We build CNC gear shapers for gears up to 70 mm wide. The machine needs a spindle crank assembly, the unit on the column that strokes the cutter spindle. Setters change the stroke's length by hand for each job. The control shifts the whole stroke up or down by servo, and that setting must hold under the cut with the servo off. On each return the cutter head's relief rod must be pressed down 3 mm, and be free again through the cut. Drive parts that wear must be changeable without drawing a shaft.

Fixed neighbours, in mm forward and across from the rear near-side column screw:
- M20 column screws: (0, 0), (0, 147), (0, 384), (226, 0), (402, 0), (1002, 18), (1002, 334).
- Relief rod: (531, 279). Spindle: 258 further across, 40 kg, hung on a ball rod threaded M36 x 1.5.
- Main motor: 15 kW, three SPA belts, nine M8 screws.
- Servo: 6 N m, spigot 110, four M10 on 165, jaw hub size 28.
- Central lubricator: ISO VG 68 oil, 20 bar.

The machine's enclosure guards the unit. Inside are oil mist and 10 to 40 °C.

We have general machining, grinding, sheet metal, welding and assembly. Foundries, forges, gear cutters, moulders, heat treaters, platers and drive-component dealers supply us.

| Target | Value |
|---|---|
| Volume | 20 a year |
| Stroke length | adjustable, to at least 80 mm |
| Shift of stroke position | at least 100 mm |
| Rate | 900 strokes/min, at strokes up to 20 mm |
| Cutting force | 13 kN |
| Crank bearing life | 20,000 h at 13 kN, mean 500/min |
| Mass without motors | at most 2,000 kg (shop crane) |
| Width x length x height, any setting, without motors | at most 1,050 x 1,300 x 1,450 mm |
| Works cost | at most 45,000 euros |

# The design

**What the cut asks**

A blunt cutter can add some 15% to the 13 kN, so I size for 15 kN. I allow a throw of 45 mm, which gives a stroke of 90. The crank then sees 15 kN x 0.045 m = 675 N m at worst.

A gear 70 wide in a stroke of 80 takes up the crank's turn to 61 degrees either side of mid-stroke (sin 61° = 70/80). The relief must stay off for at least 122 degrees.

**Moving the whole stroke: a swinging arm**

There are three ways to shift the stroke by 100 mm.
- A longer thread on the connecting rod puts the adjustment in a part that reciprocates, where the servo can't reach it.
- A carriage on upright ways can be driven. But the rod pulls about 0.36 m to one side of the screw, and 15 kN x 0.36 m = 5.4 kN m would tip the carriage on long precision ways.
- An arm on a rear pivot takes the same moment on two taper roller bearings 394 mm apart.

I choose the arm. The crank sits 556 mm from the pivot and the arm swings 12.5 degrees, which moves the crank 121 mm up and down. It drifts less than 4 mm sideways on its arc, and the ball rod takes that as a slight tilt.

The main motor rides on a hinged plate on top of the arm, so swinging doesn't change the V-belts' tension. Behind the pivot, its 263 mm bracket would stretch the unit from 1,180 to 1,443 mm, over the limit.

**A screw that holds without power**

The screw acts beyond the crank, 762 mm from the pivot measured square to its axis. The cut loads it with 15 x 556/762 = 10.9 kN. Placed 300 mm from the pivot, it would carry 28 kN.

I buy a 100 x 10 ball screw for stiffness. The cut stretches it about 5 µm, and a 63 mm screw would stretch more than twice that. Its nut rocks on trunnions in the base, and its lower end dips into a well there. The gearbox rocks on trunnions on the arm.

A belt or spur drive would let the screw run back, and would need a brake. A module 3 worm with a 36 mm pitch diameter has a lead angle of atan(3/36) = 4.8 degrees, which should lock. The bronze wheel has 44 teeth. Even 20 kN on the screw needs only 20,000 x 0.010/2π = 32 N m there. At 45% efficiency that is 1.6 N m of the servo's 6.

**Changing the stroke by hand**

Nested eccentrics would hold the pin positively, but they turn its direction as the throw changes, and the relief would need retiming for each job. A slide keeps the direction. The crank head therefore takes a slide with 60 degree flanks, 86 wide at its sole and 18 thick, and an M14 screw to move it. A bronze nut on the slide meets the head at throws of 0 and 45.

At 70 degrees from mid-stroke, the latest that a cut can last before the relief comes on, it pushes along the slide with 15 x sin 70° = 14.1 kN. Three M12 screws drive a wedge gib between the slide and a 45 degree lip. I estimate 70 kN of clamping and 21 kN of grip, still to be tested.

The pin's 50 mm root sees 15 kN x 32.5 mm / 12,270 mm³ = 40 MPa. Even a notch factor of 3 at its fillet makes that 120, against some 400 in fatigue for heat-treated 42CrMo4. Slide, gib and the crankshaft's way are to be nitrided and ground, which the model doesn't state yet.

**Crank, flywheel and balance**

The crank head overhangs on one side of the arm and the flywheel on the other. A double-row cylindrical roller bearing, NN3016, stands by the head, and a pair of 7212 by the flywheel. The rod runs on a spherical roller bearing, 22208. A ball bearing of that size, rated at about 32 kN, would last (32/13)³ = 15 million turns, or 500 hours.

The 445 mm flywheel sits on a 1:10 taper. Drawn up with 60 kN at a friction of 0.12, it holds 60 x 0.12 x 27.3/(0.05 + 0.12) = 1,150 N m, against the 675 needed. A key backs it up.

Two counterweights slide round a rail on the head. With its clamp each is about 2.2 kg at 107 mm. Set furthest from the pin, together they give 0.4 kg m, which matches the 40 kg spindle alone at a throw of 10 mm. Rod and slide come on top, and turning weights trade some of the upright shake for a sideways one.

**Relief in step with a crank that moves**

A belt straight from crank to cam fails, because the distance between them changes by 121 mm. A second servo would follow, but it adds an axis and its cost. Two toothed belts, relayed by a pulley on the pivot axis, keep both centre distances fixed and the cam at 1:1.

The cam leaves the rod alone for 140 degrees. It then presses it down 3 mm over an 80 degree ramp, holds for 60 and returns over 80. On a cycloidal ramp at 1,000/min the peak is 106 m/s².

The belts are polyurethane with pinned joints, so they are threaded in with every shaft in place. The cam belt is tensioned through a window in the base's near side. Left open, its 146 x 199 mm would rely on the machine's enclosure alone to keep hands and chips off the belt, so a 3 mm sheet closes it with six screws.

**Castings for twenty a year**

A solid iron block of 1,055 x 435 x 450 weighs 1,490 kg, most of the mass limit. The base is therefore a cored, ribbed box, and the arm a trough closed by a screwed cover. Both are GJL-300.

At 20 a year, full pattern sets with core boxes would weigh on the cost. Foam patterns need no core boxes and allow the closed rooms. Most milled faces stand proud, so one portal mill can finish them.

The gear housing and nut carrier are ductile GJS-600, because trunnion pins are pressed into them. The nut carrier is sand cast round a core.

Shafts, sleeves and round caps are turned, and the bearing seats ground. Blocks and levers are milled from bar. Sheet covers are laser cut, and the switch post is welded from cut and folded plate and a piece of square tube.

**Bought parts**

Rolling bearings, seals, belts, lock nuts, encoders, limit switch and oil fittings are catalogue items. The ball screw is bought with its ends made to drawing. One encoder reports the stroke's phase from the camshaft, the other the screw's turns.

**Order of assembly**

1. Tappet and tensioner go into the base. The cam pulley is lowered through the deck, and the camshaft slides through it.
2. The nut carrier is laid in its seats and capped.
3. The arm is built on the bench with crankshaft, relay pulley and first belt.
4. The arm is hoisted on to the lugs, and the pivot shaft pushed in. Ground shims set the bearings. The second belt is pinned and tensioned, and the base's window closed.
5. Ball screw, cover, gear housing, worm wheel and worm follow, then the motor mount and oil fittings.
6. Flywheel, slide, gib, stroke screw, weights and rod are fitted, then dogs and switch post.

**Check against the brief**

| Target | Verdict |
|---|---|
| Stroke length | met: 0 to 90 mm |
| Position shift | met: 121 mm between stops, about 110 between the limit dogs as set |
| 900/min at short strokes | to be tested; on paper the weights match the spindle up to a stroke of 20, but not rod and slide as well, so the counterweights must grow |
| 13 kN | to be tested: the slide's grip decides |
| Bearing life | met by calculation: rod bearing (96.5/13)^(10/3) = 798 million turns, or 26,600 h, main bearing (119/15.7)^(10/3) = 855 million turns, or 28,500 h, 7212 pair some 50,000 h even at three times its 2.7 kN of the cut |
| Relief 3 mm, free in the cut | met: 140 degrees against 122 |
| Position held without power | to be tested under vibration; if the worm creeps, the servo needs a brake |
| Wearing drive parts | met for the toothed belts; missed for others, such as the crank's main bearing, the cam roller and the worm wheel, which need the crankshaft, the camshaft or the worm drawn |
| Mass | met: 1,668 kg |
| Envelope | met: 911 x 1,180, and about 1,315 high with the arm up, over the encoder's cable loop |
| Cost at 20 a year | not costed; foam patterns, one servo and catalogue drive parts serve it, but quotes must be added up before release |
| Fixed neighbours | met: seven 22 mm column holes, tappet at (531, 279), M36 x 1.5 socket 258 further across, nine M8, servo's 110 and 165, all as given |
| Oil mist, 10 to 40 °C, oil at 20 bar | not shown: the encoders' sealing and the oil hoses' pressure rating must still be specified |

Question to the buyer: may the main bearing, cam roller, worm wheel and the other drive parts missed above be changed at an overhaul, with their shafts drawn? I see no cheap cure, so release waits for the answer.

Trade-offs and open points:
- At full throw the weights balance less than a quarter of the spindle, so long strokes must run slower. Above a stroke of 20 the control must limit the rate to 900 x √(20/stroke), which is 424/min at 90. It goes by the stroke that the setter enters, and can't check it. A wrong entry could run 90 at 900/min, where the spindle pulls with 16 kN, so a sensor for the throw must be added. Within the limit the spindle pulls with 3.6 kN at most, as at a stroke of 20, but at 90 some 2.8 kN of that stays unbalanced. The buyer must say whether the column stands it.
- Every change of stroke means slackening the gib, oiling the slide by hand and resetting the weights, which can also cover the gib screws.
- I estimate 60 MPa at the dovetail's edge at full throw, without the notch. The way's corners are drawn sharp: they need a radius and a fatigue sum.
- The deck's 160 x 190 mm opening over the cam pulley stays open under the arm. There the belt still relies on the machine's enclosure.

design.py (build123d, millimetres) builds the pieces and their assembly, and ends with product, the parts list, where each made piece names the folder of its shop programs. Its other words: bodies: what moves as one, the first standing still; joins: how the copies of a body hold; joints: a tree, each at 0 in the pose drawn; stops: copies that meet at the end of a range; loops: pins that close a linkage; couples: gears, screws, belts and cables; followers: pushed along until they touch; springs: their two ends; order: each copy with the way it comes from, and how far; show: about six seconds of the product at work; stands: false if it is held, hung or bolted down; mounted: what a wall, door or bench holds; along: threaded on before the wire is fixed; part_of: the larger machine; carries: the load of its use; yearly: how many are made in a year; spec: the ratings, loads, sizes and flows of such a product; tools: tool points with their payload; unit: two parts of one bought reducer or screw; harnesses: wires and cables with their ends, holds and runs, cut to length; fills: oil, gas, sand, potting or vacuum in a vessel, not drawn; tolerances: datums, sizes and fits that matter, by piece. Part 1 of 7:

FILE: design.py
"""Spindle crank assembly of a gear shaper: base, swing arm, stroke crank, positioning screw and motor mount."""

import math
from functools import cache

from build123d import *


# Each module has a frame with X forward from the pivot to the nose, Y across from the flywheel (near)
# to the crank (far), and Z up. A pair is a span (from, to), three pairs are a box, and a list of
# (diameter, from, to) is a stepped shaft or bore.

# ---- Main axes
PIVOT_Y, PIVOT_Z = 600, 720
ARM_TILT, ARM_RANGE = 1.8, (-7.5, 5)
CRANK_X = 556
SCREW_Y = 22
UPPER_X, UPPER_Z = 741, 180  # gearbox trunnions, on the arm
LOWER_X, LOWER_Z = 870, 372  # nut trunnions, on the base
CAM_X, CAM_Z = 557, 102
HINGE_X, HINGE_Z = 26, 164  # motor plate, on the arm
PLATE_TILT, PLATE_RANGE = 5, (-5, 10)
CLEVIS_X, CLEVIS_Z, TENSION_Y = 394, 156, 210
SWIVEL_X, SWIVEL_Z = 365, 44  # on the motor plate
RUN, END_PLAY, PRESS, SEAT = 0.06, 0.1, 0.03, 0.015  # a k5 bearing seat is SEAT over size
LEAD_IN, EDGE_BREAK, CLAMP_GAP, CAST_FILLET = 1, 0.5, 0.2, 5  # a cover that clamps a bearing stands CLAMP_GAP off its face
ENTRY = (0.5, 2.5)  # how much wider a large bore starts, and how deep
RELIEF, CENTRE_HOLE = (2.5, 0.3, 0.6, 15), 4  # DIN 509 E: width, depth, radius, ramp; mouth of a 60 degree centre

# ---- Base
BASE_NEAR, BASE_FAR, SOLE_T, CAST_CHAMFER = -180, 255, 24, 2
CHEEKS = ((-228, -160), (92, 208))
LUG_R, LUG_PORT_Y = 103, (-191, 153)
LUG_SEAT, LUG_OIL_ROOM, LUG_BORE = 33, (100, 12), 66  # the oil room's diameter, and its depth past the port
REAR_KNEE_Z, REAR_WALL_TOP, BELLY_Z, TOWER_X = 473, 552, 230, 390
SHOULDER_X, SHOULDER_Z = (278, 350), 527
DECK_X, DECK_Z = 704, 450
FRONT_WALL, FRONT_FAR = (1022, 1055), 272
LEDGE_Z = (335, 358)
WELL_X, WELL_HALF, WELL_FLOOR, WELL_WEB_TOP = (735, 1020), 103, 50, 288
WELL_WEB_T, WELL_WEB_HOLE = 26, 150
TROUGH_R, TROUGH_BORE, TROUGH_DROP, TROUGH_RECESS = 99, 140, 6, 9
RIB_T, RIB_HEAD, RIB_FOOT = 26, (25, 280), (93, 20)  # offset from the trunnion, height
RIB_NOTCH = ((770, 970), (-190, -171), (194, 258))
GUTTER = ((0, 428), (208, BASE_FAR), (0, 478))
GUTTER_ROOM, GUTTER_NOTCH = ((10, 440), (208, 245), (DECK_Z, 490)), ((165, 225), (240, 260), (457, 490))
BASE_PANELS = (((30, 303), (208, 270), (SOLE_T, 418)), ((332, 415), (208, 270), (SOLE_T, 418)))
BASE_ROOMS = (((330, 670), (-105, 160), (32, 160)), ((490, 670), (-135, 215), (32, 160)),
              ((35, 355), (-190, 172), (140, 490)), ((300, 500), (-145, 172), (140, 418)),
              ((450, 670), (-145, 215), (140, 418)), ((85, 300), (-105, 160), (32, 160)))
BASE_RIBS = (((280, 300), (-200, -135), (130, 478)), ((280, 300), (125, 180), (130, 478)),
             ((415, 435), (-150, -105), (130, 425)), ((415, 435), (125, 180), (25, 425)),
             ((30, 75), (-200, 180), (205, 225)), ((225, 245), (120, 180), (130, 290)),
             ((635, 675), (-150, 220), (270, 290)))
CORE_HOLES = (((130, 255), (-50, 105), (0, 40)), ((495, 620), (-85, 50), (0, 40)))
CAM_WALL, CAM_WALL_T, CAM_WALL_HOLE, CAM_WALL_SLOT = ((415, 675), (65, 135), (25, 290)), 20, 66, 12
CAM_DRAIN, CAM_DRAIN_AT = 40, (470, 122)  # spent oil goes back to the column's sump
GUTTER_SUMP, GUTTER_DRAIN = (420, (436, 456)), ((80, 110), 165)  # end and heights; X and inner end
ROOM_R, WELL_DRAIN, TROUGH_DRAIN = 20, 60, 8
DECK_HOLE = ((470, 630), (-110, 80), (400, 470))
WINDOW_PAD = ((97, 287), (-232, -200), (216, 463))
WINDOW = ((119, 265), (-240, -170), (236, 435))
WINDOW_HOLES_AT = ((192, 447), (192, 226), (108, 410), (276, 410), (108, 262), (276, 262))
WINDOW_PLATE, WINDOW_PLATE_R = (186, 243), 13  # as the pad's milled face
POCKET_Z, FOOT_HOLE, FOOT_R = (SOLE_T, 112), 22, 12
FOOT_POCKETS = (((-20, 58), (-240, -126), (26, -154)), ((-20, 58), (-54, 40), (26, -7)),
                ((-20, 58), (178, 275), (26, 230)), ((200, 303), (-240, -126), (252, -154)),
                ((392, 465), (-240, -126), (428, -154)), ((998, 1075), (-166, -106), (1028, -136)),
                ((998, 1075), (150, 210), (1028, 180)))  # X, Y, and the hole
FOOT_BOSS = ((972, 1030), (-176, 222), (0, 140))
REAR_PLATE, REAR_PLATE_AT = (118, 163), (68, 377)
APRON, APRON_Y, APRON_START = (312, 110), -34, 76
SHEET_T, SHEET_EDGE = 3, 9
LIFT_THREAD, BASE_LIFT_AT = (16, 27), ((466, -155), (466, 225))  # for the crane's eye bolts, DIN 580, 700 kg each
STOP_X, STOP_Y, STOP_D, STOP_H, STOP_SHANK, STOP_PAD = 318, (-194, 150), 30, 6, (12, 18), (36, 15)

# ---- Swing arm and cover
ARM_HALF, ARM_NOSE, ARM_TOP, KNUCKLE_R = 263, 942, 105, 107
ARM_UNDERSIDE = ((-21, -140), (250, -140), (450, -162), (660, -162), (ARM_NOSE, -82))
LUG_SLOTS = ((-233, -155), (87, 215))
LUG_SLOT = ((-130, 110), (110, 110), (305, -150), (305, -170), (-130, -170))
ARM_FLOOR = 36
ARM_ROOMS = (((150, 425), LUG_SLOTS[0]), ((90, 425), (-122, 55)), ((150, 425), LUG_SLOTS[1]),
             ((455, 628), (-160, 160)), ((656, 905), (-170, 214)))
BELT_ROOM, RELAY_ROOM_D = ((-55, 470), (-100, 55), (-180, 70)), 140
RELAY_BOSS_D, RELAY_FACES = 80, (-95, 50)  # milled faces that locate the relay pulley
SCREW_HOLE = ((680, 900), (SCREW_Y - 105, SCREW_Y + 105), (-180, 0))
NEAR_BOSS, FAR_BOSS = (200, -308), (186, 296)  # diameter, face
SIDE_PLATE, SIDE_PLATE_AT = (100, 66), (324, 66)
ARM_SIDE_HOLES = ((279, 90), (295, 49), (310, 27), (324, -4))
COVER_X, COVER_TOP = (2, 944), 132
COVER_ROW_Y, COVER_ROW = 250, (16, 82, 175, 270, 374, 438, 524, 620, 680, 806, 875, 931)
COVER_INNER = ((18, 45), (18, -138), (440, -106), (440, 106), (440, -180), (440, 180), (527, -180), (527, 180),
               (615, -184), (876, -190), (931, -190), (931, -123), (931, -47), (931, 92), (931, 160))
FRAME_HALF, FRAME_OPEN, UPPER_HALF, COVER_BLEND = 165, 138, 141, 3
FORK_X, FORK_TOP, FORK_Y, FORK_W, FORK_SLOT = (COVER_X[0], 54), 184, 204, 60, 30
CLEVIS_FOOT, CLEVIS_HEAD, CLEVIS_TOP, CLEVIS_SLOT = 24, 16, 179, 19
HATCH, HATCH_AT, HATCH_T = (200, 236), (283, -12), 20
EYE_X, EYE_THREAD, EYE_SHANK = 931, 10, 17  # this eye lifts the cover alone
ARM_LIFT_AT = ((55, -128), (575, -212), (575, 212))  # in the joint face
PIVOT_D, PIVOT_HALF, PIVOT_FIT = 60, 255, 0.02  # g6: a push fit, as the inner rings stand still under their load
PIVOT_NOSE, PIVOT_PULLER, PIVOT_SHIM_T = (2, 6), (12, 25), 2.6  # taper for the seals' lips; thread and its length
PIVOT_CAP_D, PIVOT_CAP_T, PIVOT_SPIGOT, PIVOT_CAP_PCD = 148, 28, 80, 126
PIVOT_DOWEL_ANGLE, SPACER_D = 243, 77
RELAY_HEAD, RELAY_SLEEVE = (76, -153, -143), (70, -143, 85)  # the relay pulley's hollow axle

# ---- Trunnions
BLOCK_L, BLOCK_W, BLOCK_H, BLOCK_SEAT = 288, 52, 88, 52
BLOCK_SCREW_X, BLOCK_SCREW_Y, BLOCK_DOWEL_X = (64, 98, 131), 12.5, 114.5
BLOCK_R, BLOCK_TOP_R, BLOCK_DOWEL_SINK = 4, 3, (16, 58)
TRUNNION_D, TRUNNION_COLLAR = 55, 72
TRUNNION_SHANK, TRUNNION_GRIP, TRUNNION_FIT, TRUNNION_PLAY = (50, 33), 0.05, 0.04, 0.25
BUSH_D, BUSH_FLANGE, BUSH_T, BUSH_PCD, BUSH_PROUD, SHIM_T = 75, 120, 18, 100, 1, 2.8
BUSH_SCREW_ANGLE, SHIM_SEAM = 30, 2

# ---- Ball screw and worm gear; heights from the upper trunnion, the nut's from the lower
SCREW_D, LEAD, BALL_GROOVE, THREAD_TOP = 98, 10, 3.6, -150
NUT_D, NUT_Z, NUT_FLANGE_D, NUT_FLATS, NUT_PCD, WIPER_D = 125, (-110, 90), 170, 134, 146, 110
NUT_ANGLES = (45, 75, 105, 135, 225, 255, 285, 315)
CARRIER_D, CARRIER_Z = 178, (-56, 56)
STOP_DISC_D, STOP_DISC_T, STOP_DISC_PCD = 118, 12, 56
WHEEL_BORE, WHEEL_NUT = 48, 45  # the wheel rests on a step that the M60 nut passes over
SCREW_STEPS = [(100, -60, -30), (60 + SEAT, -30, 78), (60, 78, 98), (57, 98, 132), (WHEEL_BORE - PRESS, 132, 178),
               (WHEEL_NUT, 178, 197), (30, 197, 232), (8, 232, 246)]
THRUST_Z, SCREW_SEAL_Z = (-30, 80), -46
HOUSING_D, HOUSING_Z, WHEEL_ROOM = 194, (-48, 232), 150
WORM_X, WORM_Z, WORM_PHASE, WORM_BOX, WORM_BOX_Y = 84, 158, 90, 136, (-97, 108)
WORM_PAD_T, WORM_PAD_Z = 24, (76, 238)
HOUSING_PAD, HOUSING_PAD_ROOT = (124, -101, 152), (146, 40)  # diameter, face, height; diameter, depth
HOUSING_RIB = ((24, 87, -14), (68, 72, 92))  # diameter, middle and height of its foot and its head
MODULE, WHEEL_TEETH, WORM_D, WORM_HALF, BACKLASH = 3, 44, 36, 30, 0.2
WHEEL_D, WHEEL_FACE, WHEEL_HUB = 140, 26, (84, 132, 180)
WORM_SEATS, WORM_END, HUB_SCREW_R, HUB_SCREW_Z = (-85, 96), (24, -143, -110), 31, 15
FLANGE_L, FLANGE_BORE, FLANGE_SCREWS = 120, 80, 90
FLANGE_RECESS, FLANGE_PCD = (110, 8), 165  # for a feed servo with the 140 square flange: spigot 110, four M10 on 165
WORM_CAP, WORM_CAP_PCD = [(132, 0, 42), (72, 42, 96)], 112
LID_D, LID_T, LID_PCD = 192, 8, 174
LID_SPIGOT, CUP_BACKING = 12, 53
WORM_COLLAR, WORM_NECK, WORM_NECK_D, WORM_NECK_R = 38, 18, 28, 2
OVERFLOW_D, OVERFLOW_AT = 12, (48, 71)
PRESSURE_ANGLE = 20

# ---- Crank drive; lengths along the shaft are Y, the crank's own x runs along the stroke screw
CRANK_PHASE, THROW, THROW_MAX = 3, 5, 45
HEAD_D, HEAD_Y = 140, (311, 355)
CONE_D, CONE_Y, CONE_TAPER = 57, (-393, -343), 1 / 10  # the flywheel's seat, with the taper of DIN 1448
CRANK_STEPS = [(50, -437, CONE_Y[0]), (CONE_D, *CONE_Y), (60, CONE_Y[1], -322), (60 + SEAT, -322, -256), (70 - PRESS, -256, 25),
               (75, 25, 236), (80, 236, 257), (80 + SEAT, 257, 290), (90, 290, HEAD_Y[0]), (HEAD_D, *HEAD_Y)]
MAIN_BEARING_Y, PAIR_Y, PAIR_NUT_Y = 256, (-300, -278), -324
PAIR_SEAL_Y, CRANK_BORE, GREASE_Y = -232, 92, (-249, 246)
SEAL_CARRIER_Y, SEAL_CARRIER_LIP, SEAL_CARRIER_BORE = 220, (84, 4), 115  # the last also lets the crank pulley in
GREASE_GROOVE, GREASE_HOLE = (1.5, 6), 4
FAR_RING, NEAR_RING, RING_T = (168, 152), (164, 138), 14  # diameter, screw circle
FLYWHEEL_D, FLYWHEEL_RIM_D, FLYWHEEL_HUB_D = 445, 356, 116
FLYWHEEL_Y, FLYWHEEL_W, FLYWHEEL_HUB_L, FLYWHEEL_WEB = -335, 50, 60, (14, 34)
FLYWHEEL_HOLE, FLYWHEEL_PCD, BALANCE_ANGLES = 82, 234, (140, 143, 146, 211, 215)
GROOVE_PITCH, GROOVE_TOP, GROOVE_DEPTH, GROOVE_ANGLE = 15, 12.9, 13.75, 38  # SPA
DOVETAIL_W, DOVETAIL_H, DOVETAIL_ANGLE, GIB_T = 96, 18, 60, 10
GIB_BACK, GIB_ROOF, GIB_ROOM = 42.5, 6.5, 0.5  # its back from the axis, its 45 degree face, its room when slack
GIB_SCREW_AT, GIB_SCREW_Y = ((-14, 30), (10, 30), (34, 20)), 346  # x and length; the slide is behind all at every throw
GIB_THREAD, GIB_SPOT, GIB_NUT, GIB_SPOT_FACE = 12, (13, 1.5), (18, 6), 25
STROKE_Y, STROKE_THREAD, STROKE_THREAD_END, STROKE_JOURNAL = 329, 14, 28, (10, -60, -46)
STROKE_NUT, STROKE_NUT_R = ((-47, -26), (-15, 15), (317, HEAD_Y[1])), 4.5
STROKE_COLLAR, COLLAR_CHANNEL = (23, 6), (27, 4)  # diameter and length; the room for it under the slide
SLIDE_TAIL, STUD_D, STUD_SQUARE, STUD_SQUARE_X = 75, 18, 13, (86, 104)
SLIDE_OIL_X, SLIDE_OIL_Y, OIL_GROOVE, OILER = (-62, -30, 0), 22, (3, 1), (6, 6)  # oiler, branch and end of each groove
HEAD_FLAT, HEAD_CAP_GRIP, HEAD_CAP_HOLES = 50, 4, ((20, 322), (36, 318), (36, 330))  # across, Y
SCALE_PLATE, SCALE_AT, SCALE_SCREWS, TICK = (62, 16, 2), 53, 52, (0.5, 4, 0.3)
POINTER, POINTER_AT, POINTER_SCREWS = (36, 18, 2), (-36, 35), (-12, 3)
PIN_D, PIN_COLLAR, PIN_BEARING_Y, PIN_END = 40, 50, 376, 467
PIN_CAP_D, PIN_CAP_T, PIN_CAP_PCD = 44, 7, 29
SLEEVE_D, SLEEVE_HOLES_AT = 48, ((48, 458), (0, 433))  # angle, Y
EYE_D, EYE_Y, ROD_COVER_D, ROD_COVER_T, ROD_COVER_PCD = 120, (364, 412), 116, 10, 99
ROD_HALF, ROD_END, ROD_SOCKET, ROD_SOCKET_Y = 38, -214, (36, 1.5, 70), 383
ROD_FRONT, ROD_BACK = ((-176, 426), (-156, 407)), ((-90, 359), (-66, EYE_Y[0]))  # head and foot of each ramp: height, Y
ROD_BLEND, ROD_PASSAGE = 16, (10, 8.5)
ROD_SLIT, ROD_CLAMP_AT, ROD_BOLT_AT, ROD_PORT_AT = (2, -94), (-201, 413), (17, -186), (-77, 377)
ROD_BOLT_L, ROD_BOLT_IN = 30, 12
ROD_DRAIN_D, ROD_DRAIN_AT = 3, (220, 374)  # angle, Y
ROD_RING, ROD_RING_Y, ROD_RING_GRIP, ROD_RING_PLAY = (66, 8), 403, 0.08, 0.25
RAIL_D, RAIL_Y, RAIL_GAP, RAIL_STOP = 166, (317, 333), 45, 52
RAIL_REBATE_D, RAIL_REBATE = 154, 5  # deeper than a slack clamp can back off before it meets the seal ring
RAIL_SCREWS, RAIL_SCREW_Y, RAIL_SCREW_SINK = (72, 144, 162, 198, 216, 288), 326, 0.5
WEIGHT_R, WEIGHT_HALF, WEIGHT_FACE, WEIGHT_AT = (76, 140), 28, 355, 105
WEIGHT_SCREW_R, WEIGHT_SCREW_ANGLE, CLAMP_R, CLAMP_BACK = 104, 14, 140, 312
CLAMP_HEEL = (6, 0.5)  # its width, and the relief of the face and the lip

# ---- Relief cam drive
TEETH, BELT_PITCH, BELT_W, BELT_LAND, BELT_BACK = 44, 8, 30, 0.69, 1.55  # 8M to ISO 13050
BELT_TOOTH, PULLEY_GROOVE, FLANK_ANGLE, TIP_R = (3.2, 2.55), (3.4, 2.65), 7, 0.9  # depth and radius of each
ARM_BELT_Y, BASE_BELT_Y, PULLEY_W, RELAY_Y = 0, -45, 50, (-70, 25)
PULLEY_SHOULDER, PULLEY_FLANGE, FLANGE_FLARE, FLANGE_GRIP = (100, 8), (122, 4), (3, 1), 0.06
JOINT_PINS, JOINT_PIN_D, JOINT_PIN_IN, JOINT_AT = 8, 1.6, 1.1, 0.7  # a belt's joint, and its place round the belt
ROLLER_D, ROLLER_W, ROLLER_LIP, ROLLER_SHOULDER = 100, 40, (114, 3), (30, 3)
IDLER_X = (395, 335)
TENSIONER_AT, TENSIONER_BOSS = (466, -104), 56  # along and across the line from pivot to camshaft
LEVER_L, LEVER_W, LEVER_T, LEVER_BORE = 80, 40, 17, 20  # the tensioners' arms
LEVER_ANGLES = (141, 179)  # as set for new crank and cam belts; each has some 15 of slack and of take-up
IDLER_FLANGE, IDLER_FLAT, IDLER_PCD, IDLER_SHANK, IDLER_BOSS = (82, 4), 36, 64, 40, 70
CAM_D, CAM_LIFT, CAM_DWELLS, CAM_Y, CAM_BEARING_Y = 84, 3, (140, 60), (105, 145), (-160, 255)
CAM_STEPS = [(8, -180, -166), (40 + SEAT, -166, -142), (48 - PRESS, -142, -20), (56, -20, CAM_Y[0]),
             (48 - PRESS, CAM_Y[0], CAM_BEARING_Y[1]), (40 + SEAT, CAM_BEARING_Y[1], 279)]
CAM_NEAR_BOSS, CAM_FAR_BOSS, CAM_BORE = (136, -184), (196, 300), 120
CAM_COVER, ENCODER_FLANGE = (190, 10, 172), (120, 6, 102)
TAPPET_D, TAPPET_FOOT, TAPPET_COLLAR, TAPPET_PIN_L, FORK_R = 36, 1, (59, 48, 52), 45, 1  # heights at full lift
GUIDE_FLANGE, GUIDE_SPIGOT, GUIDE_NECK, GUIDE_PCD = (98, 1, 12), (64, 12, 15), (46, 15, 47), 81
TAPPET_SPRING, TAPPET_SPRING_FREE = (58, 5, 3), 56  # outside, wire, active coils: 285 to 330 N

# ---- Motor mount, from the plate's hinge
PLATE_X, PLATE_Z = (-20, 339), (57, 75)
PLATE_RIBS = (((45, 61), -14), ((326, 339), 10))  # X, lower edge
PLATE_LUG_R, PLATE_LUG_T, SWIVEL_LUG_R, SWIVEL_LUGS = 18, 28, 27, (29, 53)
BRACKET_X, BRACKET_Y, BRACKET_T, BRACKET_H, BRACKET_TAIL, BRACKET_LAND = (65, 328), (-315, 65), 18, 188, 36, 18
BRACKET_SCREW_X, BRACKET_SCREW_Y = (112, 281), (-240, 20)
BRACKET_SPOT_FACE = (24, 2)  # under each screw's head: diameter, and depth below the cast skin
BRACKET_BED, BRACKET_RELIEF = 45, 1.5  # the milled sole ends short of the tail
MOTOR_HOLES_UP, MOTOR_HOLES_ALONG, MOTOR_DOWELS = (43, 107, 171), (113, 196.5, 280), ((74, 138), (300, 9))
SWIVEL_D, SWIVEL_FLATS, HINGE_PIN_D = 30, 22, 16
TENSION_D, TENSION_L, TENSION_PLAIN, TENSION_EYE = 16, 192, 22, (32, 18)
SWIVEL_LAND, SWIVEL_WASHER = 44, (38, 6)

# ---- Encoder cups: height, turn of the encoder's gland, and the window to the coupling (diameter, height, angle)
CUP_D, CAM_CUP, LID_CUP = 84, (23, 220, (10, 14, 270)), (41, 225, (20, 27, 300))

# ---- Switch post, cams and oil fittings
SHELF_X, SHELF_Y, SHELF_Z, SHELF_T, SHELF_BEND = (779, 1062), (FRONT_FAR, 371), (175, 321), 6, 8
POST_X, POST_Y, POST_TOP = (919, 927), (296, 366), 772
POST_KNEE_Z, POST_BRACE, BRACE_LAND = 450, (103, 364), 8  # the brace's foot and height
POST_TUBE, POST_TUBE_Y, POST_TUBE_L, POST_TUBE_MITRE = (45, 3), 324, 120, 20
SWITCH_BOX, SWITCH_LID = ((808, 874), (312, 360), (682, 754)), ((830, 868), (360, 380), (688, 750))
GLAND_X, GLAND_Y, GLAND_L, GLAND_IN, SWITCH_CABLE_D = (828, 858), 346, 22, 8, 6.4
TIES, TIE_HOLE, TIE_BRIDGE = ((305, 490), (313, 460)), 4, 9  # holes
TRACK_X, PLUNGER_Z, PLUNGER_TIP, PLUNGER_TRAVEL = (832, 864), 726, 283.5, 5
SWITCH_SLOT, SWITCH_WASHER = (12, 6), (10, 5.3, 1)  # the switch is set toward the dogs in these slots
CAM_RAIL, RAIL_TRACK = (14, 16), (6, 3)  # width, height
RAIL_SLOT, RAIL_SEAT_H, DOG_NUT = (11, 4), 4.5, (10.5, 16, 3)  # the T-slot's foot; the rail's screws lie under it
DOG, DOG_TONGUE = (40, 10, 8, 1, 14), 2.5  # length, width, height, height at the ends, ramp
CAM_RAILS = {"upper": (0, 6.4, (-20, 79), (-11, 27)), "lower": (0, -6.7, (-53, 25), (18, -7)),
             "long": (1, -4.2, (-128, 106), (86, 40))}  # track, the dog's angle about the pivot, span and screws from the dog
BAR_X, BAR_Z, BAR_T, BAR_SCREWS = (904, 944), (-140, 178), 10, (80, -50)
INDEX_PLATE, INDEX_AT, INDEX_SCREWS, BAR_HOLE_AT = (30, 14, 2), (10, 157), 19, (7, 110)
DISTRIBUTOR, OIL_BLOCK, OUTLET_PITCH = (78, 38, 22), (36, 36, 22), 18
OIL_JUNCTION, JUNCTION_DROP = (32, 36, 22), 8
PORT_D, PORT_PITCH, PORT_DEPTH, PLUG_D, PLUG_PITCH, PLUG_DEPTH = 10, 1, 8, 16, 1.5, 12
TUBE_D, TUBE_WALL, UNION_L, ELBOW_H, EXTENSION_L, TUBE_IN = 6, 1, 20, 10, 30, 8
BANJO_D, BANJO_H = 14, 21
NIPPLE_THREAD_L, NIPPLE_HEXAGON, NIPPLE_BEAD = 5.5, (11, 3), 6.5  # grease nipple DIN 71412 A
ROD_ELBOW, FERRULE, OIL_HOSE_D = (14, 29, 24), (15, 14, 44), 10  # diameter, height, reach; diameter, from, to
JUNCTION_AT, ARM_BLOCK_AT, BASE_DISTRIBUTOR_AT, GEAR_DISTRIBUTOR_AT = (869, 248), (732, -116), (660, 388), (3, 149)
PIPE_KNEES, PIPE_BEND = (142, 60, -15), 12
CAM_PORT_AT, CAM_PIPE_SINK, CAM_PIPE_SPOUT = (500, 160), 14, 35
CLIP_D, CLIP_H, CLIP_REACH, CLIP_W, CLIP_T, STANDOFF_H = 22, 14.5, 19, 15, 1.5, 15
HOSE_L, NIPPLE_L, SOCKET_L, PLUG_L = 116, 20, 80, 56
COIL_AT, COIL_TURN, COIL_R, COIL_PITCH = (-58, -72, 298), 22, 48, 7  # the spare length of the screw encoder's lead

# ---- Standard parts
PITCH = {3: 0.5, 4: 0.7, 5: 0.8, 6: 1, 8: 1.25, 10: 1.5, 12: 1.75, 14: 2, 16: 2}
CLEAR = {3: 3.4, 4: 4.5, 5: 5.5, 6: 6.6, 8: 9, 10: 11, 12: 13.5, 16: 17.5}
CAP_HEAD = {3: (5.5, 2.5), 4: (7, 3), 5: (8.5, 4), 6: (10, 5), 8: (13, 6), 10: (16, 8), 12: (18, 10)}  # ISO 4762: head, key
FLAT_HEAD = {3: (6.72, 2), 4: (8.96, 2.5), 8: (17.92, 5)}  # ISO 10642: head, key
HEX_HEAD = {10: (16, 6.4)}  # ISO 4017: flats, height
SINK = {3: 6, 4: 8, 5: 10, 6: 11, 8: 14, 10: 18, 12: 20}
BEARING = {"NN3016": (80, 125, 34), "7212": (60, 110, 22), "22208": (40, 80, 23), "30212": (60, 110, 23.75),
           "30206": (30, 62, 17.25), "61814": (70, 90, 10), "6205": (25, 52, 15), "6208": (40, 80, 18),
           "NATR10": (10, 30, 15)}
ROLLING = {"NN3016": (9, 29), "7212": (14.5, 15), "22208": (9.6, 15),
           "30212": (11.8, 19), "30206": (7.5, 16)}  # diameter, number in a row
TAPER = {"30212": (22, 19, 14.93, 13.13, -170.2),
         "30206": (16, 14, 13.86, 11.93, -100.1)}  # cone, cup, race and roller angles, apex
LOCK_NUT = {45: (65, 59, 14, 1.5), 50: (70, 64, 14, 1.5), 60: (80, 73, 16, 2), 80: (105, 96, 18, 2)}
CIRCLIP = {16: (15.2, 1, 1.1), 25: (23.9, 1.2, 1.3), 40: (37.5, 1.75, 1.85), 48: (45.5, 1.75, 1.85),
           70: (67, 2.5, 2.65)}  # DIN 471: groove, thickness, slot
CIRCLIP_FORM = {16: (2.2, 3.7, 3.4, 1.7, 3.3), 25: (3, 4.4, 4, 2, 4.2), 40: (4.4, 6, 5, 2.5, 5.2),
                48: (5, 6.9, 5, 2.5, 5.8), 70: (6.6, 8.1, 6, 3, 7.7)}  # back, lug height and width, hole, gap
KEY = {24: (8, 7, 4, 3.3), 48: (14, 9, 5.5, 3.8), 55: (16, 10, 6, 4.3), 70: (20, 12, 7.5, 4.9)}  # DIN 6885
SEALS = {"Crank seal": (90, 110, 12), "Flywheel seal": (70, 90, 10), "Screw seal": (100, 120, 12),
         "Worm seal": (30, 47, 7), "Lid seal": (30, 55, 7), "Main bearing seal": (75, 100, 10),
         "Paired bearing seal": (70, 100, 10), "Rod seal": (PIN_COLLAR, 62, 7), "Rod cover seal": (SLEEVE_D, 62, 8),
         "Pivot inner seal": (PIVOT_D, 80, 8), "Pivot outer seal": (PIVOT_SPIGOT, 115, 10)}
SEAL_GRIP = 0.35  # DIN 3760: a seal's rubber-coated steel case is that much over its bore
CORD, CORD_GROOVE = 2.5, (3.3, 2)  # O-rings; the groove's width, and its depth from the bore
KEY_L, FLYWHEEL_KEY_L, WORM_KEY_L, CAM_KEY_L = 40, 45, 25, 32
DOWEL_D, DOWEL_L, DOWEL_TIGHT, DOWEL_SLIP = 10, 40, 9.99, 10.03  # with the under and over size reamers
ENCODER_D, ENCODER_L, ENCODER_PILOT, ENCODER_RIM, ENCODER_GLAND = 58, 46, (50, 4), 3, (36, 0, -39)  # 58 synchro flange
CLEAT_D, CLEAT_FOOT, CLEAT_H, CLEAT_PCD, CLEAT_ANGLES = 14, 9, 5.5, 68, (10, 130, 250)  # synchro clamps


# ---- Frames and patterns. A place's z points out of the work, toward the screw's head.
CUT = Mode.SUBTRACT
ABOVE, BELOW = (Align.CENTER, Align.CENTER, Align.MIN), (Align.CENTER, Align.CENTER, Align.MAX)
NEAR, DOWN = Rot(90, 0, 0), Rot(180, 0, 0)
FRONT, FAR, REAR = (Rot(0, 0, angle) * NEAR for angle in (90, 180, 270))
SIDES = ((-1, NEAR), (1, FAR))


def spin(angle):
    return Rot(0, 0, angle)


def lift(z):
    return Pos(0, 0, z)


def nose_up(angle):
    return Rot(0, -angle, 0)


def polar(radius, angle):
    return radius * math.cos(math.radians(angle)), radius * math.sin(math.radians(angle))


def about(middle, width):
    return middle - width / 2, middle + width / 2


def mid(span):
    return sum(span) / 2


def size(span):
    return abs(span[1] - span[0])


def bolt_circle(pcd, count, z=0, start=0):
    return [Pos(*polar(pcd / 2, start + 360 * k / count), z) for k in range(count)]


def corners(length, width, z=0, edge=0):
    return [Pos(a * (length / 2 - edge), b * (width / 2 - edge), z) for a in (-1, 1) for b in (-1, 1)]


def on(frames, places):
    """Each of the places in each of the frames."""
    return [frame * place for frame in (frames if isinstance(frames, list) else [frames]) for place in places]


def tangent(point, centre, radius, hand):
    """Where the line from a point touches a circle."""
    dx, dz = point[0] - centre[0], point[1] - centre[1]
    x, z = polar(radius, math.degrees(math.atan2(dz, dx) + hand * math.acos(radius / math.hypot(dx, dz))))
    return centre[0] + x, centre[1] + z


def arm_on_base(swing=0):
    return lift(PIVOT_Z) * nose_up(ARM_TILT + swing)


def strut(foot, head):
    """Length of a strut, and its lean toward the rear."""
    dx, dz = foot[0] - head.position.X, head.position.Z - foot[1]
    return math.hypot(dx, dz), math.degrees(math.atan2(dx, dz))


def screw_strut(swing=0):
    return strut((LOWER_X, LOWER_Z), arm_on_base(swing) * Pos(UPPER_X, 0, UPPER_Z))


def tension_strut(tilt=0):
    return strut((CLEVIS_X, CLEVIS_Z), Pos(HINGE_X, 0, HINGE_Z) * nose_up(PLATE_TILT + tilt) * Pos(SWIVEL_X, 0, SWIVEL_Z))


SCREW_SPAN, SCREW_LEAN = screw_strut()
SCREW_TRAVEL = [screw_strut(swing)[0] - SCREW_SPAN for swing in ARM_RANGE]
SCREW_END = NUT_Z[0] - SCREW_SPAN - SCREW_TRAVEL[1]
TENSION_SPAN, TENSION_LEAN = tension_strut()
PULLEY_R = TEETH * BELT_PITCH / (2 * math.pi) - BELT_LAND
ON_PULLEY, ON_TEETH, ON_BACK = PULLEY_R + BELT_LAND, ROLLER_D / 2 + BELT_TOOTH[0] + BELT_LAND, -ROLLER_D / 2 - BELT_BACK
RELAY_PHASE = CRANK_PHASE + (CRANK_X / BELT_PITCH % 1) * 360 / TEETH
CAM_PHASE = RELAY_PHASE - ARM_TILT  # the cam belt's straight run is a whole number of teeth
WORM_TIP, WORM_ROOT, WORM_KEY_AT = WORM_D / 2 + MODULE, WORM_D / 2 - 1.25 * MODULE, mid(WORM_END[1:]) - 1
CAM_SPAN, CAM_SLOPE = math.hypot(CAM_X, PIVOT_Z - CAM_Z), math.degrees(math.atan2(PIVOT_Z - CAM_Z, CAM_X))
DOVETAIL_LEAN = DOVETAIL_H / math.tan(math.radians(DOVETAIL_ANGLE))
SLIDE_Y = (HEAD_Y[1] - DOVETAIL_H, HEAD_Y[1])
REAR_SLOPE = math.degrees(math.asin(LUG_R / (PIVOT_Z - REAR_KNEE_Z)))

BED = Pos(0, PIVOT_Y, 0) * spin(-90)
ARM = BED * arm_on_base()
CARRIER = BED * Pos(LOWER_X, SCREW_Y, LOWER_Z) * nose_up(SCREW_LEAN)
GEARBOX = CARRIER * lift(SCREW_SPAN)
PLATE = ARM * Pos(HINGE_X, 0, HINGE_Z) * nose_up(PLATE_TILT)
CRANK_AXIS, CAM_AXIS, WORM_AXIS = Pos(CRANK_X, 0, 0) * FAR, Pos(CAM_X, 0, CAM_Z) * FAR, Pos(WORM_X, 0, WORM_Z) * FAR
CRANK, CAM, PIVOT = ARM * CRANK_AXIS * spin(CRANK_PHASE), BED * CAM_AXIS * spin(CAM_PHASE), ARM * FAR
WORM, SCREW = GEARBOX * WORM_AXIS * spin(WORM_PHASE), GEARBOX * spin(-WORM_PHASE / WHEEL_TEETH)
FLYWHEEL = CRANK * lift(FLYWHEEL_Y) * DOWN
SLIDE = CRANK * Pos(THROW, 0, 0)
ROD = SLIDE * spin(ARM_TILT - CRANK_PHASE)
WEIGHTS = [CRANK * spin(side * WEIGHT_AT) for side in (1, -1)]  # set alike on both sides of the throw
TENSION_RODS = [ARM * Pos(CLEVIS_X, side * TENSION_Y, CLEVIS_Z) * nose_up(TENSION_LEAN) for side in (-1, 1)]
SWIVELS = on(TENSION_RODS, [lift(TENSION_SPAN)])

# Seats on the base
LUG_SHOULDERS = [Pos(0, CHEEKS[0][0] + LUG_SEAT, PIVOT_Z) * NEAR, Pos(0, CHEEKS[1][1] - LUG_SEAT, PIVOT_Z) * FAR]
LOWER_BLOCKS = [Pos(LOWER_X, SCREW_Y, LOWER_Z) * spin(turn) * Pos(0, -WELL_HALF - BLOCK_W / 2, 0) for turn in (0, 180)]
LOWER_BUSHES = [Pos(LOWER_X, SCREW_Y + side * (WELL_HALF + BLOCK_W), LOWER_Z) * way for side, way in SIDES]
TROUGH_ENDS = (BASE_NEAR, FRONT_FAR - TROUGH_RECESS)
TROUGH_SEATS = [Pos(LOWER_X, y, LOWER_Z - TROUGH_DROP) * way for y, way in zip(TROUGH_ENDS, (NEAR, FAR))]
APRON_SEAT = Pos(0, APRON_Y, REAR_KNEE_Z) * nose_up(REAR_SLOPE) * lift(APRON_START + APRON[1] / 2) * REAR
REAR_PLATE_SEAT = Pos(0, *REAR_PLATE_AT) * REAR
CAM_COVER_SEAT, ENCODER_FLANGE_SEAT = CAM_AXIS * lift(CAM_FAR_BOSS[1]), CAM_AXIS * lift(CAM_NEAR_BOSS[1]) * DOWN
TENSIONER_REACH = LEVER_T + ROLLER_SHOULDER[1] + ROLLER_W / 2
CAM_BELT_PLANE = lift(PIVOT_Z) * nose_up(-CAM_SLOPE) * Pos(0, BASE_BELT_Y, 0) * NEAR
TENSIONER_SEAT = CAM_BELT_PLANE * Pos(*TENSIONER_AT, -TENSIONER_REACH)
BASE_DISTRIBUTOR = Pos(BASE_DISTRIBUTOR_AT[0], BASE_NEAR, BASE_DISTRIBUTOR_AT[1]) * NEAR * spin(-90)
BASE_CLIP = Pos(562, BASE_NEAR, 240) * NEAR * spin(90)
WALL_CLIP = Pos(1027, 148, LOWER_Z)
BASE_PLUGS = [Pos(0, 164, 283) * REAR, Pos(0, -97, 277) * REAR, Pos(466, BASE_FAR, 210) * FAR]
REAR_PORT = Pos(0, -148, 462) * REAR
LINE_HOLES = [Pos(664, 99, DECK_Z), Pos(1046, -108, LOWER_Z), Pos(1041, BASE_NEAR, 287) * NEAR,  # for the machine's pipe clips
              *(Pos(x, BASE_FAR, z) * FAR for x, z in ((527, 330), (475, 271), (317, 386), (317, 366)))]
LUG_PORTS = [Pos(1 - LUG_R, y, PIVOT_Z) * REAR * spin(turn) for y, turn in zip(LUG_PORT_Y, (-90, 200))]
CAM_PORT = Pos(CAM_PORT_AT[0], BASE_NEAR, CAM_PORT_AT[1]) * NEAR * spin(140)
SHELF_SCREWS = [Pos(x, FRONT_FAR + SHELF_T, z) * FAR for x, z in ((1038, 215), (1038, 281), (829, 220))]
STOP_SEATS = [Pos(STOP_X, y, SHOULDER_Z) for y in STOP_Y]
POST_CLIPS = [Pos(POST_X[0], 345, 470) * REAR * spin(62), Pos(POST_X[1], 372, 482) * FRONT * spin(184)]
SWITCH_SCREWS = [Pos(POST_X[1], POST_TUBE_Y, z) * FRONT for z in about(mid(SWITCH_BOX[2]), 40)]
SWITCH_GRIP = POST_X[1] - SWITCH_BOX[0][1]
GLAND_SEATS = [Pos(x, GLAND_Y, SWITCH_BOX[2][0]) * DOWN for x in GLAND_X]
BRACE_Y = about(mid(POST_Y), size(POST_X))
TIE_HOLES = [Pos(POST_X[1], y, z) * FRONT for middle, z in TIES for y in about(middle, TIE_BRIDGE)]
WINDOW_HOLES = [Pos(x, WINDOW_PAD[1][0], z) * NEAR for x, z in WINDOW_HOLES_AT]
WINDOW_SEAT = Pos(mid(WINDOW_PAD[0]), WINDOW_PAD[1][0], mid(WINDOW_PAD[2])) * NEAR
WINDOW_SCREWS = on(WINDOW_SEAT.inverse(), on(WINDOW_HOLES, [lift(SHEET_T)]))
FOOT_HOLES = [Pos(*hole, 0) * DOWN for _, _, hole in FOOT_POCKETS]
LUG_FACES = on(LUG_SHOULDERS, [lift(LUG_SEAT)])
LUG_FLOORS = [Pos(0, y - side * LUG_OIL_ROOM[1], PIVOT_Z) * way for y, (side, way) in zip(LUG_PORT_Y, SIDES)]
TROUGH_DRAINS = on(LOWER_BUSHES, [Pos(*polar(TROUGH_BORE / 2 - TROUGH_DRAIN / 2 - 1, 260), 0)])
TAPPET_AXIS = Pos(CAM_X, mid(CAM_Y), 0)
GUIDE_RECESS, GUIDE_RECESS_D = TAPPET_AXIS * DOWN, GUIDE_FLANGE[0] + 2
BASE_FACES = [GUIDE_RECESS, LOWER_BLOCKS[0], ENCODER_FLANGE_SEAT, CAM_COVER_SEAT, TENSIONER_SEAT, WINDOW_HOLES[0],
              SHELF_SCREWS[0] * lift(-SHELF_T)]  # these are milled all over

# Seats on the arm
PIVOT_CAPS = [Pos(0, side * ARM_HALF, 0) * way for side, way in SIDES]
UPPER_BLOCKS = [Pos(UPPER_X, SCREW_Y, UPPER_Z) * spin(turn) * Pos(0, -UPPER_HALF - BLOCK_W / 2, 0) for turn in (0, 180)]
UPPER_BUSHES = [Pos(UPPER_X, SCREW_Y + side * (UPPER_HALF + BLOCK_W), UPPER_Z) * way for side, way in SIDES]
STOP_PADS = on(arm_on_base(ARM_RANGE[0]).inverse() * lift(STOP_H), STOP_SEATS)
FAR_RING_SEAT, NEAR_RING_SEAT = CRANK_AXIS * lift(FAR_BOSS[1]), CRANK_AXIS * lift(NEAR_BOSS[1]) * DOWN
GREASE_PORTS = [Pos(CRANK_X, y, ARM_UNDERSIDE[2][1] + 1) * DOWN for y in GREASE_Y]
CRANK_BELT_PLANE = Pos(0, ARM_BELT_Y, 0) * NEAR
IDLER_Z = (ON_TEETH - ON_PULLEY, ON_BACK - ON_PULLEY)
IDLER_SEATS = [Pos(x, ARM_HALF, z) * FAR for x, z in zip(IDLER_X, IDLER_Z)]
SIDE_PLATE_SEAT = Pos(SIDE_PLATE_AT[0], ARM_HALF, SIDE_PLATE_AT[1]) * FAR
HATCH_SEAT = Pos(*HATCH_AT, COVER_TOP)
COVER_SCREWS = [Pos(x, y, COVER_TOP) for x, y in (*((x, side * COVER_ROW_Y) for side in (-1, 1) for x in COVER_ROW), *COVER_INNER)]
EYE_SEAT = Pos(EYE_X, SCREW_Y, COVER_TOP) * spin(105)
COVER_THREAD = Pos(747, ARM_HALF, 112) * FAR
PIN_SEATS = [Pos(x, side * (y + FORK_W / 2), z) * way for x, y, z in ((HINGE_X, FORK_Y, HINGE_Z), (CLEVIS_X, TENSION_Y, CLEVIS_Z))
             for side, way in SIDES]
JUNCTION = Pos(JUNCTION_AT[0], SCREW_Y - UPPER_HALF - BLOCK_W, JUNCTION_AT[1]) * NEAR * spin(180)
ARM_BLOCK = Pos(ARM_BLOCK_AT[0], -ARM_HALF, ARM_BLOCK_AT[1]) * NEAR
FRAME_HOLE = about(UPPER_X, 2 * FRAME_OPEN), about(SCREW_Y, 2 * UPPER_HALF)
HATCH_HOLE = [about(at, side - 50) for at, side in zip(HATCH_AT, HATCH)]
RAIL_SEATS = {name: nose_up(angle) * Pos(TRACK_X[track], ARM_HALF, 0) * FAR for name, (track, angle, *_) in CAM_RAILS.items()}
RAIL_BOLTS = {name: [Pos(0, along, RAIL_SEAT_H) for along in screws] for name, (*_, screws) in CAM_RAILS.items()}
CAM_RAIL_SCREWS = [screw for name in CAM_RAILS for screw in on(RAIL_SEATS[name], RAIL_BOLTS[name])]
DOG_SEAT = lift(CAM_RAIL[1])
DOG_SEATS = on([*RAIL_SEATS.values()], [DOG_SEAT])
BAR_SEAT = Pos(mid(BAR_X), ARM_HALF, 0) * FAR
ARM_SIDE_THREADS = [Pos(x, -ARM_HALF, z) * NEAR for x, z in ARM_SIDE_HOLES]

# The belts' wheels, counterclockwise from the relay pulley: centre, and radius to the cords (negative on the belt's back)
CRANK_BELT = [(Vector(), ON_PULLEY), (Vector(IDLER_X[1], IDLER_Z[1]) + polar(LEVER_L, LEVER_ANGLES[0]), ON_BACK),
              (Vector(IDLER_X[0], IDLER_Z[0]), ON_TEETH), (Vector(CRANK_X, 0), ON_PULLEY)]
CAM_BELT = [(Vector(), ON_PULLEY), (Vector(TENSIONER_AT) + polar(LEVER_L, LEVER_ANGLES[1]), ON_TEETH),
            (Vector(CAM_SPAN, 0), ON_PULLEY)]

# Seats on the gear housing
FLANGE_SEAT, WORM_CAP_SEAT = WORM_AXIS * lift(WORM_BOX_Y[0]) * DOWN, WORM_AXIS * lift(WORM_BOX_Y[1])
HUB_SEAT = WORM_AXIS * spin(WORM_PHASE) * lift(WORM_END[2]) * DOWN
LID_SEAT, HOUSING_PAD_SEAT = lift(HOUSING_Z[1]), Pos(HOUSING_PAD[1], 0, HOUSING_PAD[2]) * REAR
GEAR_FRONT = WORM_X + WORM_BOX / 2
GEAR_DISTRIBUTOR = Pos(GEAR_FRONT, *GEAR_DISTRIBUTOR_AT) * FRONT
GEAR_PORTS = [Pos(112, -30, WORM_Z + WORM_BOX / 2), Pos(112, -12, WORM_Z + WORM_BOX / 2),
              Pos(GEAR_FRONT, 74, WORM_Z) * FRONT * spin(90)]
BREATHER = spin(230) * Pos(HOUSING_D / 2 - 1, 0, 210) * FRONT * spin(-55)
DRAIN, OVERFLOW = Pos(HOUSING_D / 2 - 1, 0, THRUST_Z[0]) * FRONT, Pos(*OVERFLOW_AT, HOUSING_Z[0]) * DOWN
STANDOFF_SEAT = Pos(53, 25, HOUSING_Z[1] + LID_T)
LID_CLIP = STANDOFF_SEAT * lift(STANDOFF_H) * Pos(CLIP_REACH, 0, 0) * spin(180)

# Screws and ports, each in the frame of the piece that it holds or enters
BLOCK_SCREWS = [Pos(a * x, b * BLOCK_SCREW_Y, BLOCK_SEAT) for a in (-1, 1) for x in BLOCK_SCREW_X for b in (-1, 1)]
BLOCK_DOWELS = [Pos(a * BLOCK_DOWEL_X, 0, 0) for a in (-1, 1)]
BUSH_SCREWS, BUSH_JACKS = bolt_circle(BUSH_PCD, 6, BUSH_T - 9, BUSH_SCREW_ANGLE), bolt_circle(BUSH_PCD, 2, BUSH_T, 120)
SHIM_HALVES = [spin(BUSH_SCREW_ANGLE + turn) for turn in (0, 180)]
TRUNNION_OIL_HOLE = lift(-BUSH_T - BLOCK_W / 2) * FAR
PIVOT_CAP_SCREWS = bolt_circle(PIVOT_CAP_PCD, 4, PIVOT_CAP_T - 10, 45)

PIVOT_DOWEL, PIVOT_JACKS = [Pos(*polar(PIVOT_CAP_PCD / 2, PIVOT_DOWEL_ANGLE), 0)], bolt_circle(PIVOT_CAP_PCD, 2)
TROUGH_SCREWS = [Pos(*polar(84, angle), SHEET_T) for angle in (200, 245, 295, 340)]
REAR_PLATE_SCREWS, SIDE_PLATE_SCREWS = (corners(*plate, SHEET_T, SHEET_EDGE) for plate in (REAR_PLATE, SIDE_PLATE))
APRON_SCREWS = corners(*APRON, SHEET_T, SHEET_EDGE)[1::2]
HATCH_SCREWS = corners(*HATCH, HATCH_T, 13)
FAR_RING_SCREWS, NEAR_RING_SCREWS = (bolt_circle(pcd, 6, RING_T - 7) for _, pcd in (FAR_RING, NEAR_RING))
IDLER_SCREWS = bolt_circle(IDLER_PCD, 3, IDLER_FLANGE[1], 90)
TENSIONER_SCREW, TENSIONER_PIN = lift(LEVER_T), Pos(LEVER_L, 0, LEVER_T)
STUD_SEAT = lift(TENSIONER_REACH - ARM_HALF) * nose_up(180)
CAM_COVER_SCREWS = bolt_circle(CAM_COVER[2], 4, CAM_COVER[1])
ENCODER_FLANGE_SCREWS = bolt_circle(ENCODER_FLANGE[2], 4, ENCODER_FLANGE[1], 45)
NUT_SCREWS = [Pos(*polar(NUT_PCD / 2, angle), NUT_Z[1] - 14) for angle in NUT_ANGLES]
NUT_PORT = Pos(-NUT_FLATS / 2, 0, NUT_Z[1] - 18) * REAR
HUB_SCREW, HUB_PLUG = (Pos(radius, 0, HUB_SCREW_Z) * FRONT for radius in (HUB_SCREW_R, WORM_BOX / 2))
STOP_DISC_SCREWS = bolt_circle(STOP_DISC_PCD, 3, STOP_DISC_T)
GUIDE_SCREWS = on(DOWN, bolt_circle(GUIDE_PCD, 4, -GUIDE_FLANGE[1] - 6.5, 45))
TAPPET_PIN = lift(CAM_Z - CAM_D / 2 - CAM_LIFT - BEARING["NATR10"][1] / 2) * FAR
SERVO_HOLES = bolt_circle(FLANGE_PCD, 4, FLANGE_L, 45)
HUB_KEY_HOLE = FLANGE_SEAT.inverse() * HUB_SEAT * HUB_PLUG
STANDOFF_HOLE = LID_SEAT.inverse() * STANDOFF_SEAT
BLOCK_FACE = Pos(0, -BLOCK_W / 2, 0) * NEAR
FLANGE_BOLTS = corners(FLANGE_SCREWS, FLANGE_SCREWS, FLANGE_L - 14)
WORM_CAP_SCREWS = bolt_circle(WORM_CAP_PCD, 6, WORM_CAP[0][2], 30)
LID_SCREWS = bolt_circle(LID_PCD, 4, LID_T)
ROD_COVER_SCREWS = bolt_circle(ROD_COVER_PCD, 6, ROD_COVER_T)
PIN_CAP_SCREWS = bolt_circle(PIN_CAP_PCD, 3, PIN_CAP_T - 5, -10)
WEIGHT_SCREWS = [Pos(*polar(WEIGHT_SCREW_R, a * WEIGHT_SCREW_ANGLE), WEIGHT_FACE - 9) for a in (-1, 1)]
RAIL_HOLES = [spin(angle) * Pos(RAIL_D / 2, 0, RAIL_SCREW_Y) * FRONT for angle in RAIL_SCREWS]
WEIGHT_RAIL_SCREWS, RAIL_STOP_R = on(RAIL_HOLES, [lift(-RAIL_SCREW_SINK)]), RAIL_D / 2 - 4
WEIGHT_STOPS = [Pos(*polar(RAIL_STOP_R, angle), RAIL_Y[1]) for angle in (RAIL_STOP, -RAIL_STOP, 180)]
GIB_SCREWS = [Pos(x, GIB_SPOT[1] - GIB_BACK - length, GIB_SCREW_Y) * NEAR for x, length in GIB_SCREW_AT]
GIB_SPOTS, GIB_NUTS = [Pos(x, -GIB_BACK, GIB_SCREW_Y) * NEAR for x, _ in GIB_SCREW_AT], on(GIB_SCREWS, [lift(-GIB_NUT[1])])
SLIDE_OILERS = [Pos(SLIDE_OIL_X[0], side * SLIDE_OIL_Y, SLIDE_Y[1]) for side in (-1, 1)]
SCALE_SEAT = Pos(0, SCALE_AT, HEAD_Y[1])
SCALE_PLATE_SCREWS = [Pos(a * SCALE_SCREWS / 2, 0, SCALE_PLATE[2]) for a in (-1, 1)]
POINTER_SEAT = Pos(*POINTER_AT, SLIDE_Y[1])
POINTER_PLATE_SCREWS = [Pos(x, 0, POINTER[2]) for x in POINTER_SCREWS]
POINTER_TICK = Pos(-THROW_MAX / 2 - POINTER_AT[0], (POINTER[1] - TICK[1]) / 2, POINTER[2])
SLEEVE_Y = (PIN_BEARING_Y + BEARING["22208"][2], PIN_END + PIN_CAP_T)
SLEEVE_HOLES = [spin(angle) * Pos(SLEEVE_D / 2, 0, y - SLEEVE_Y[0]) * FRONT for angle, y in SLEEVE_HOLES_AT]
STROKE_AXIS = lift(STROKE_Y) * FRONT
HEAD_CAP_SEAT = STROKE_AXIS * lift(HEAD_FLAT)
HEAD_CAP_SCREWS = [Pos(HEAD_FLAT + HEAD_CAP_GRIP, a * aside, y) * FRONT for a in (-1, 1) for aside, y in HEAD_CAP_HOLES]
ROD_CLAMP = Pos(ROD_HALF - 8, *ROD_CLAMP_AT) * FRONT
ROD_BOLT = Pos(*ROD_BOLT_AT, ROD_FRONT[0][1])
ROD_PORT = Pos(ROD_HALF, *ROD_PORT_AT) * FRONT * spin(180)
ROD_DRAIN = spin(ROD_DRAIN_AT[0]) * Pos(EYE_D / 2, 0, ROD_DRAIN_AT[1]) * FRONT
ROD_MOUTH = Pos(0, ROD_END, ROD_SOCKET_Y) * NEAR
ROD_PLUG = ROD_MOUTH * Pos(ROD_PASSAGE[0], 0, -ROD_SOCKET[2] - 4 * ROD_SOCKET[1])
GREASE_HOLES = [spin(angle) * Pos(BEARING["NN3016"][1] / 2, 0, MAIN_BEARING_Y - GREASE_Y[1]) * FRONT for angle in (90, 270)]
BALANCE_HOLES = [Pos(*polar((FLYWHEEL_D + FLYWHEEL_RIM_D) / 4, angle), FLYWHEEL_W) for angle in BALANCE_ANGLES]
SCALE_TICKS = [Pos(THROW_MAX * (k / 9 - 0.5), (TICK[1] - SCALE_PLATE[1]) / 2, SCALE_PLATE[2])
               for k in range(10)]  # each 10 of stroke
MOTOR_THREADS = [Pos(x, BRACKET_Y[0], z) * NEAR
                 for x, z in (*((x, z) for x in about(mid(BRACKET_X), size(BRACKET_X) - BRACKET_T) for z in MOTOR_HOLES_UP),
                              *((x, BRACKET_T / 2) for x in MOTOR_HOLES_ALONG))]
MOTOR_DOWEL_HOLES = [Pos(x, BRACKET_Y[0], z) * NEAR for x, z in MOTOR_DOWELS]
HINGE_BORES = [Pos(0, side * (FORK_Y + PLATE_LUG_T / 2), 0) * way for side, way in SIDES]
SWIVEL_BORES = [Pos(SWIVEL_X, side * TENSION_Y + hand * SWIVEL_LUGS[1], SWIVEL_Z) * way for side in (-1, 1) for hand, way in SIDES]
PLATE_THREAD = Pos(PLATE_X[0], -30, mid(PLATE_Z)) * REAR
BRACKET_SCREWS = [Pos(x, y, BRACKET_T - BRACKET_SPOT_FACE[1]) for x in BRACKET_SCREW_X for y in BRACKET_SCREW_Y]
SWIVEL_ENDS = [Pos(0, side * (SWIVEL_LUGS[1] + END_PLAY), 0) * way for side, way in SIDES]
DOG_SCREW, DOG_NUT_SEAT = lift(DOG[2] - 4), lift(-RAIL_TRACK[1]) * DOWN
BAR_BOLTS = [Pos(0, z, BAR_T - 6) for z in BAR_SCREWS]
INDEX_SEAT, BAR_HOLE = Pos(-INDEX_AT[0], INDEX_AT[1], BAR_T) * spin(90), Pos(-BAR_HOLE_AT[0], BAR_HOLE_AT[1], BAR_T)
INDEX_PLATE_SCREWS = [Pos(x, 0, INDEX_PLATE[2]) for x in about(0, INDEX_SCREWS)]
INDEX_TICK = Pos(0, (INDEX_PLATE[1] - TICK[1]) / 2, INDEX_PLATE[2])
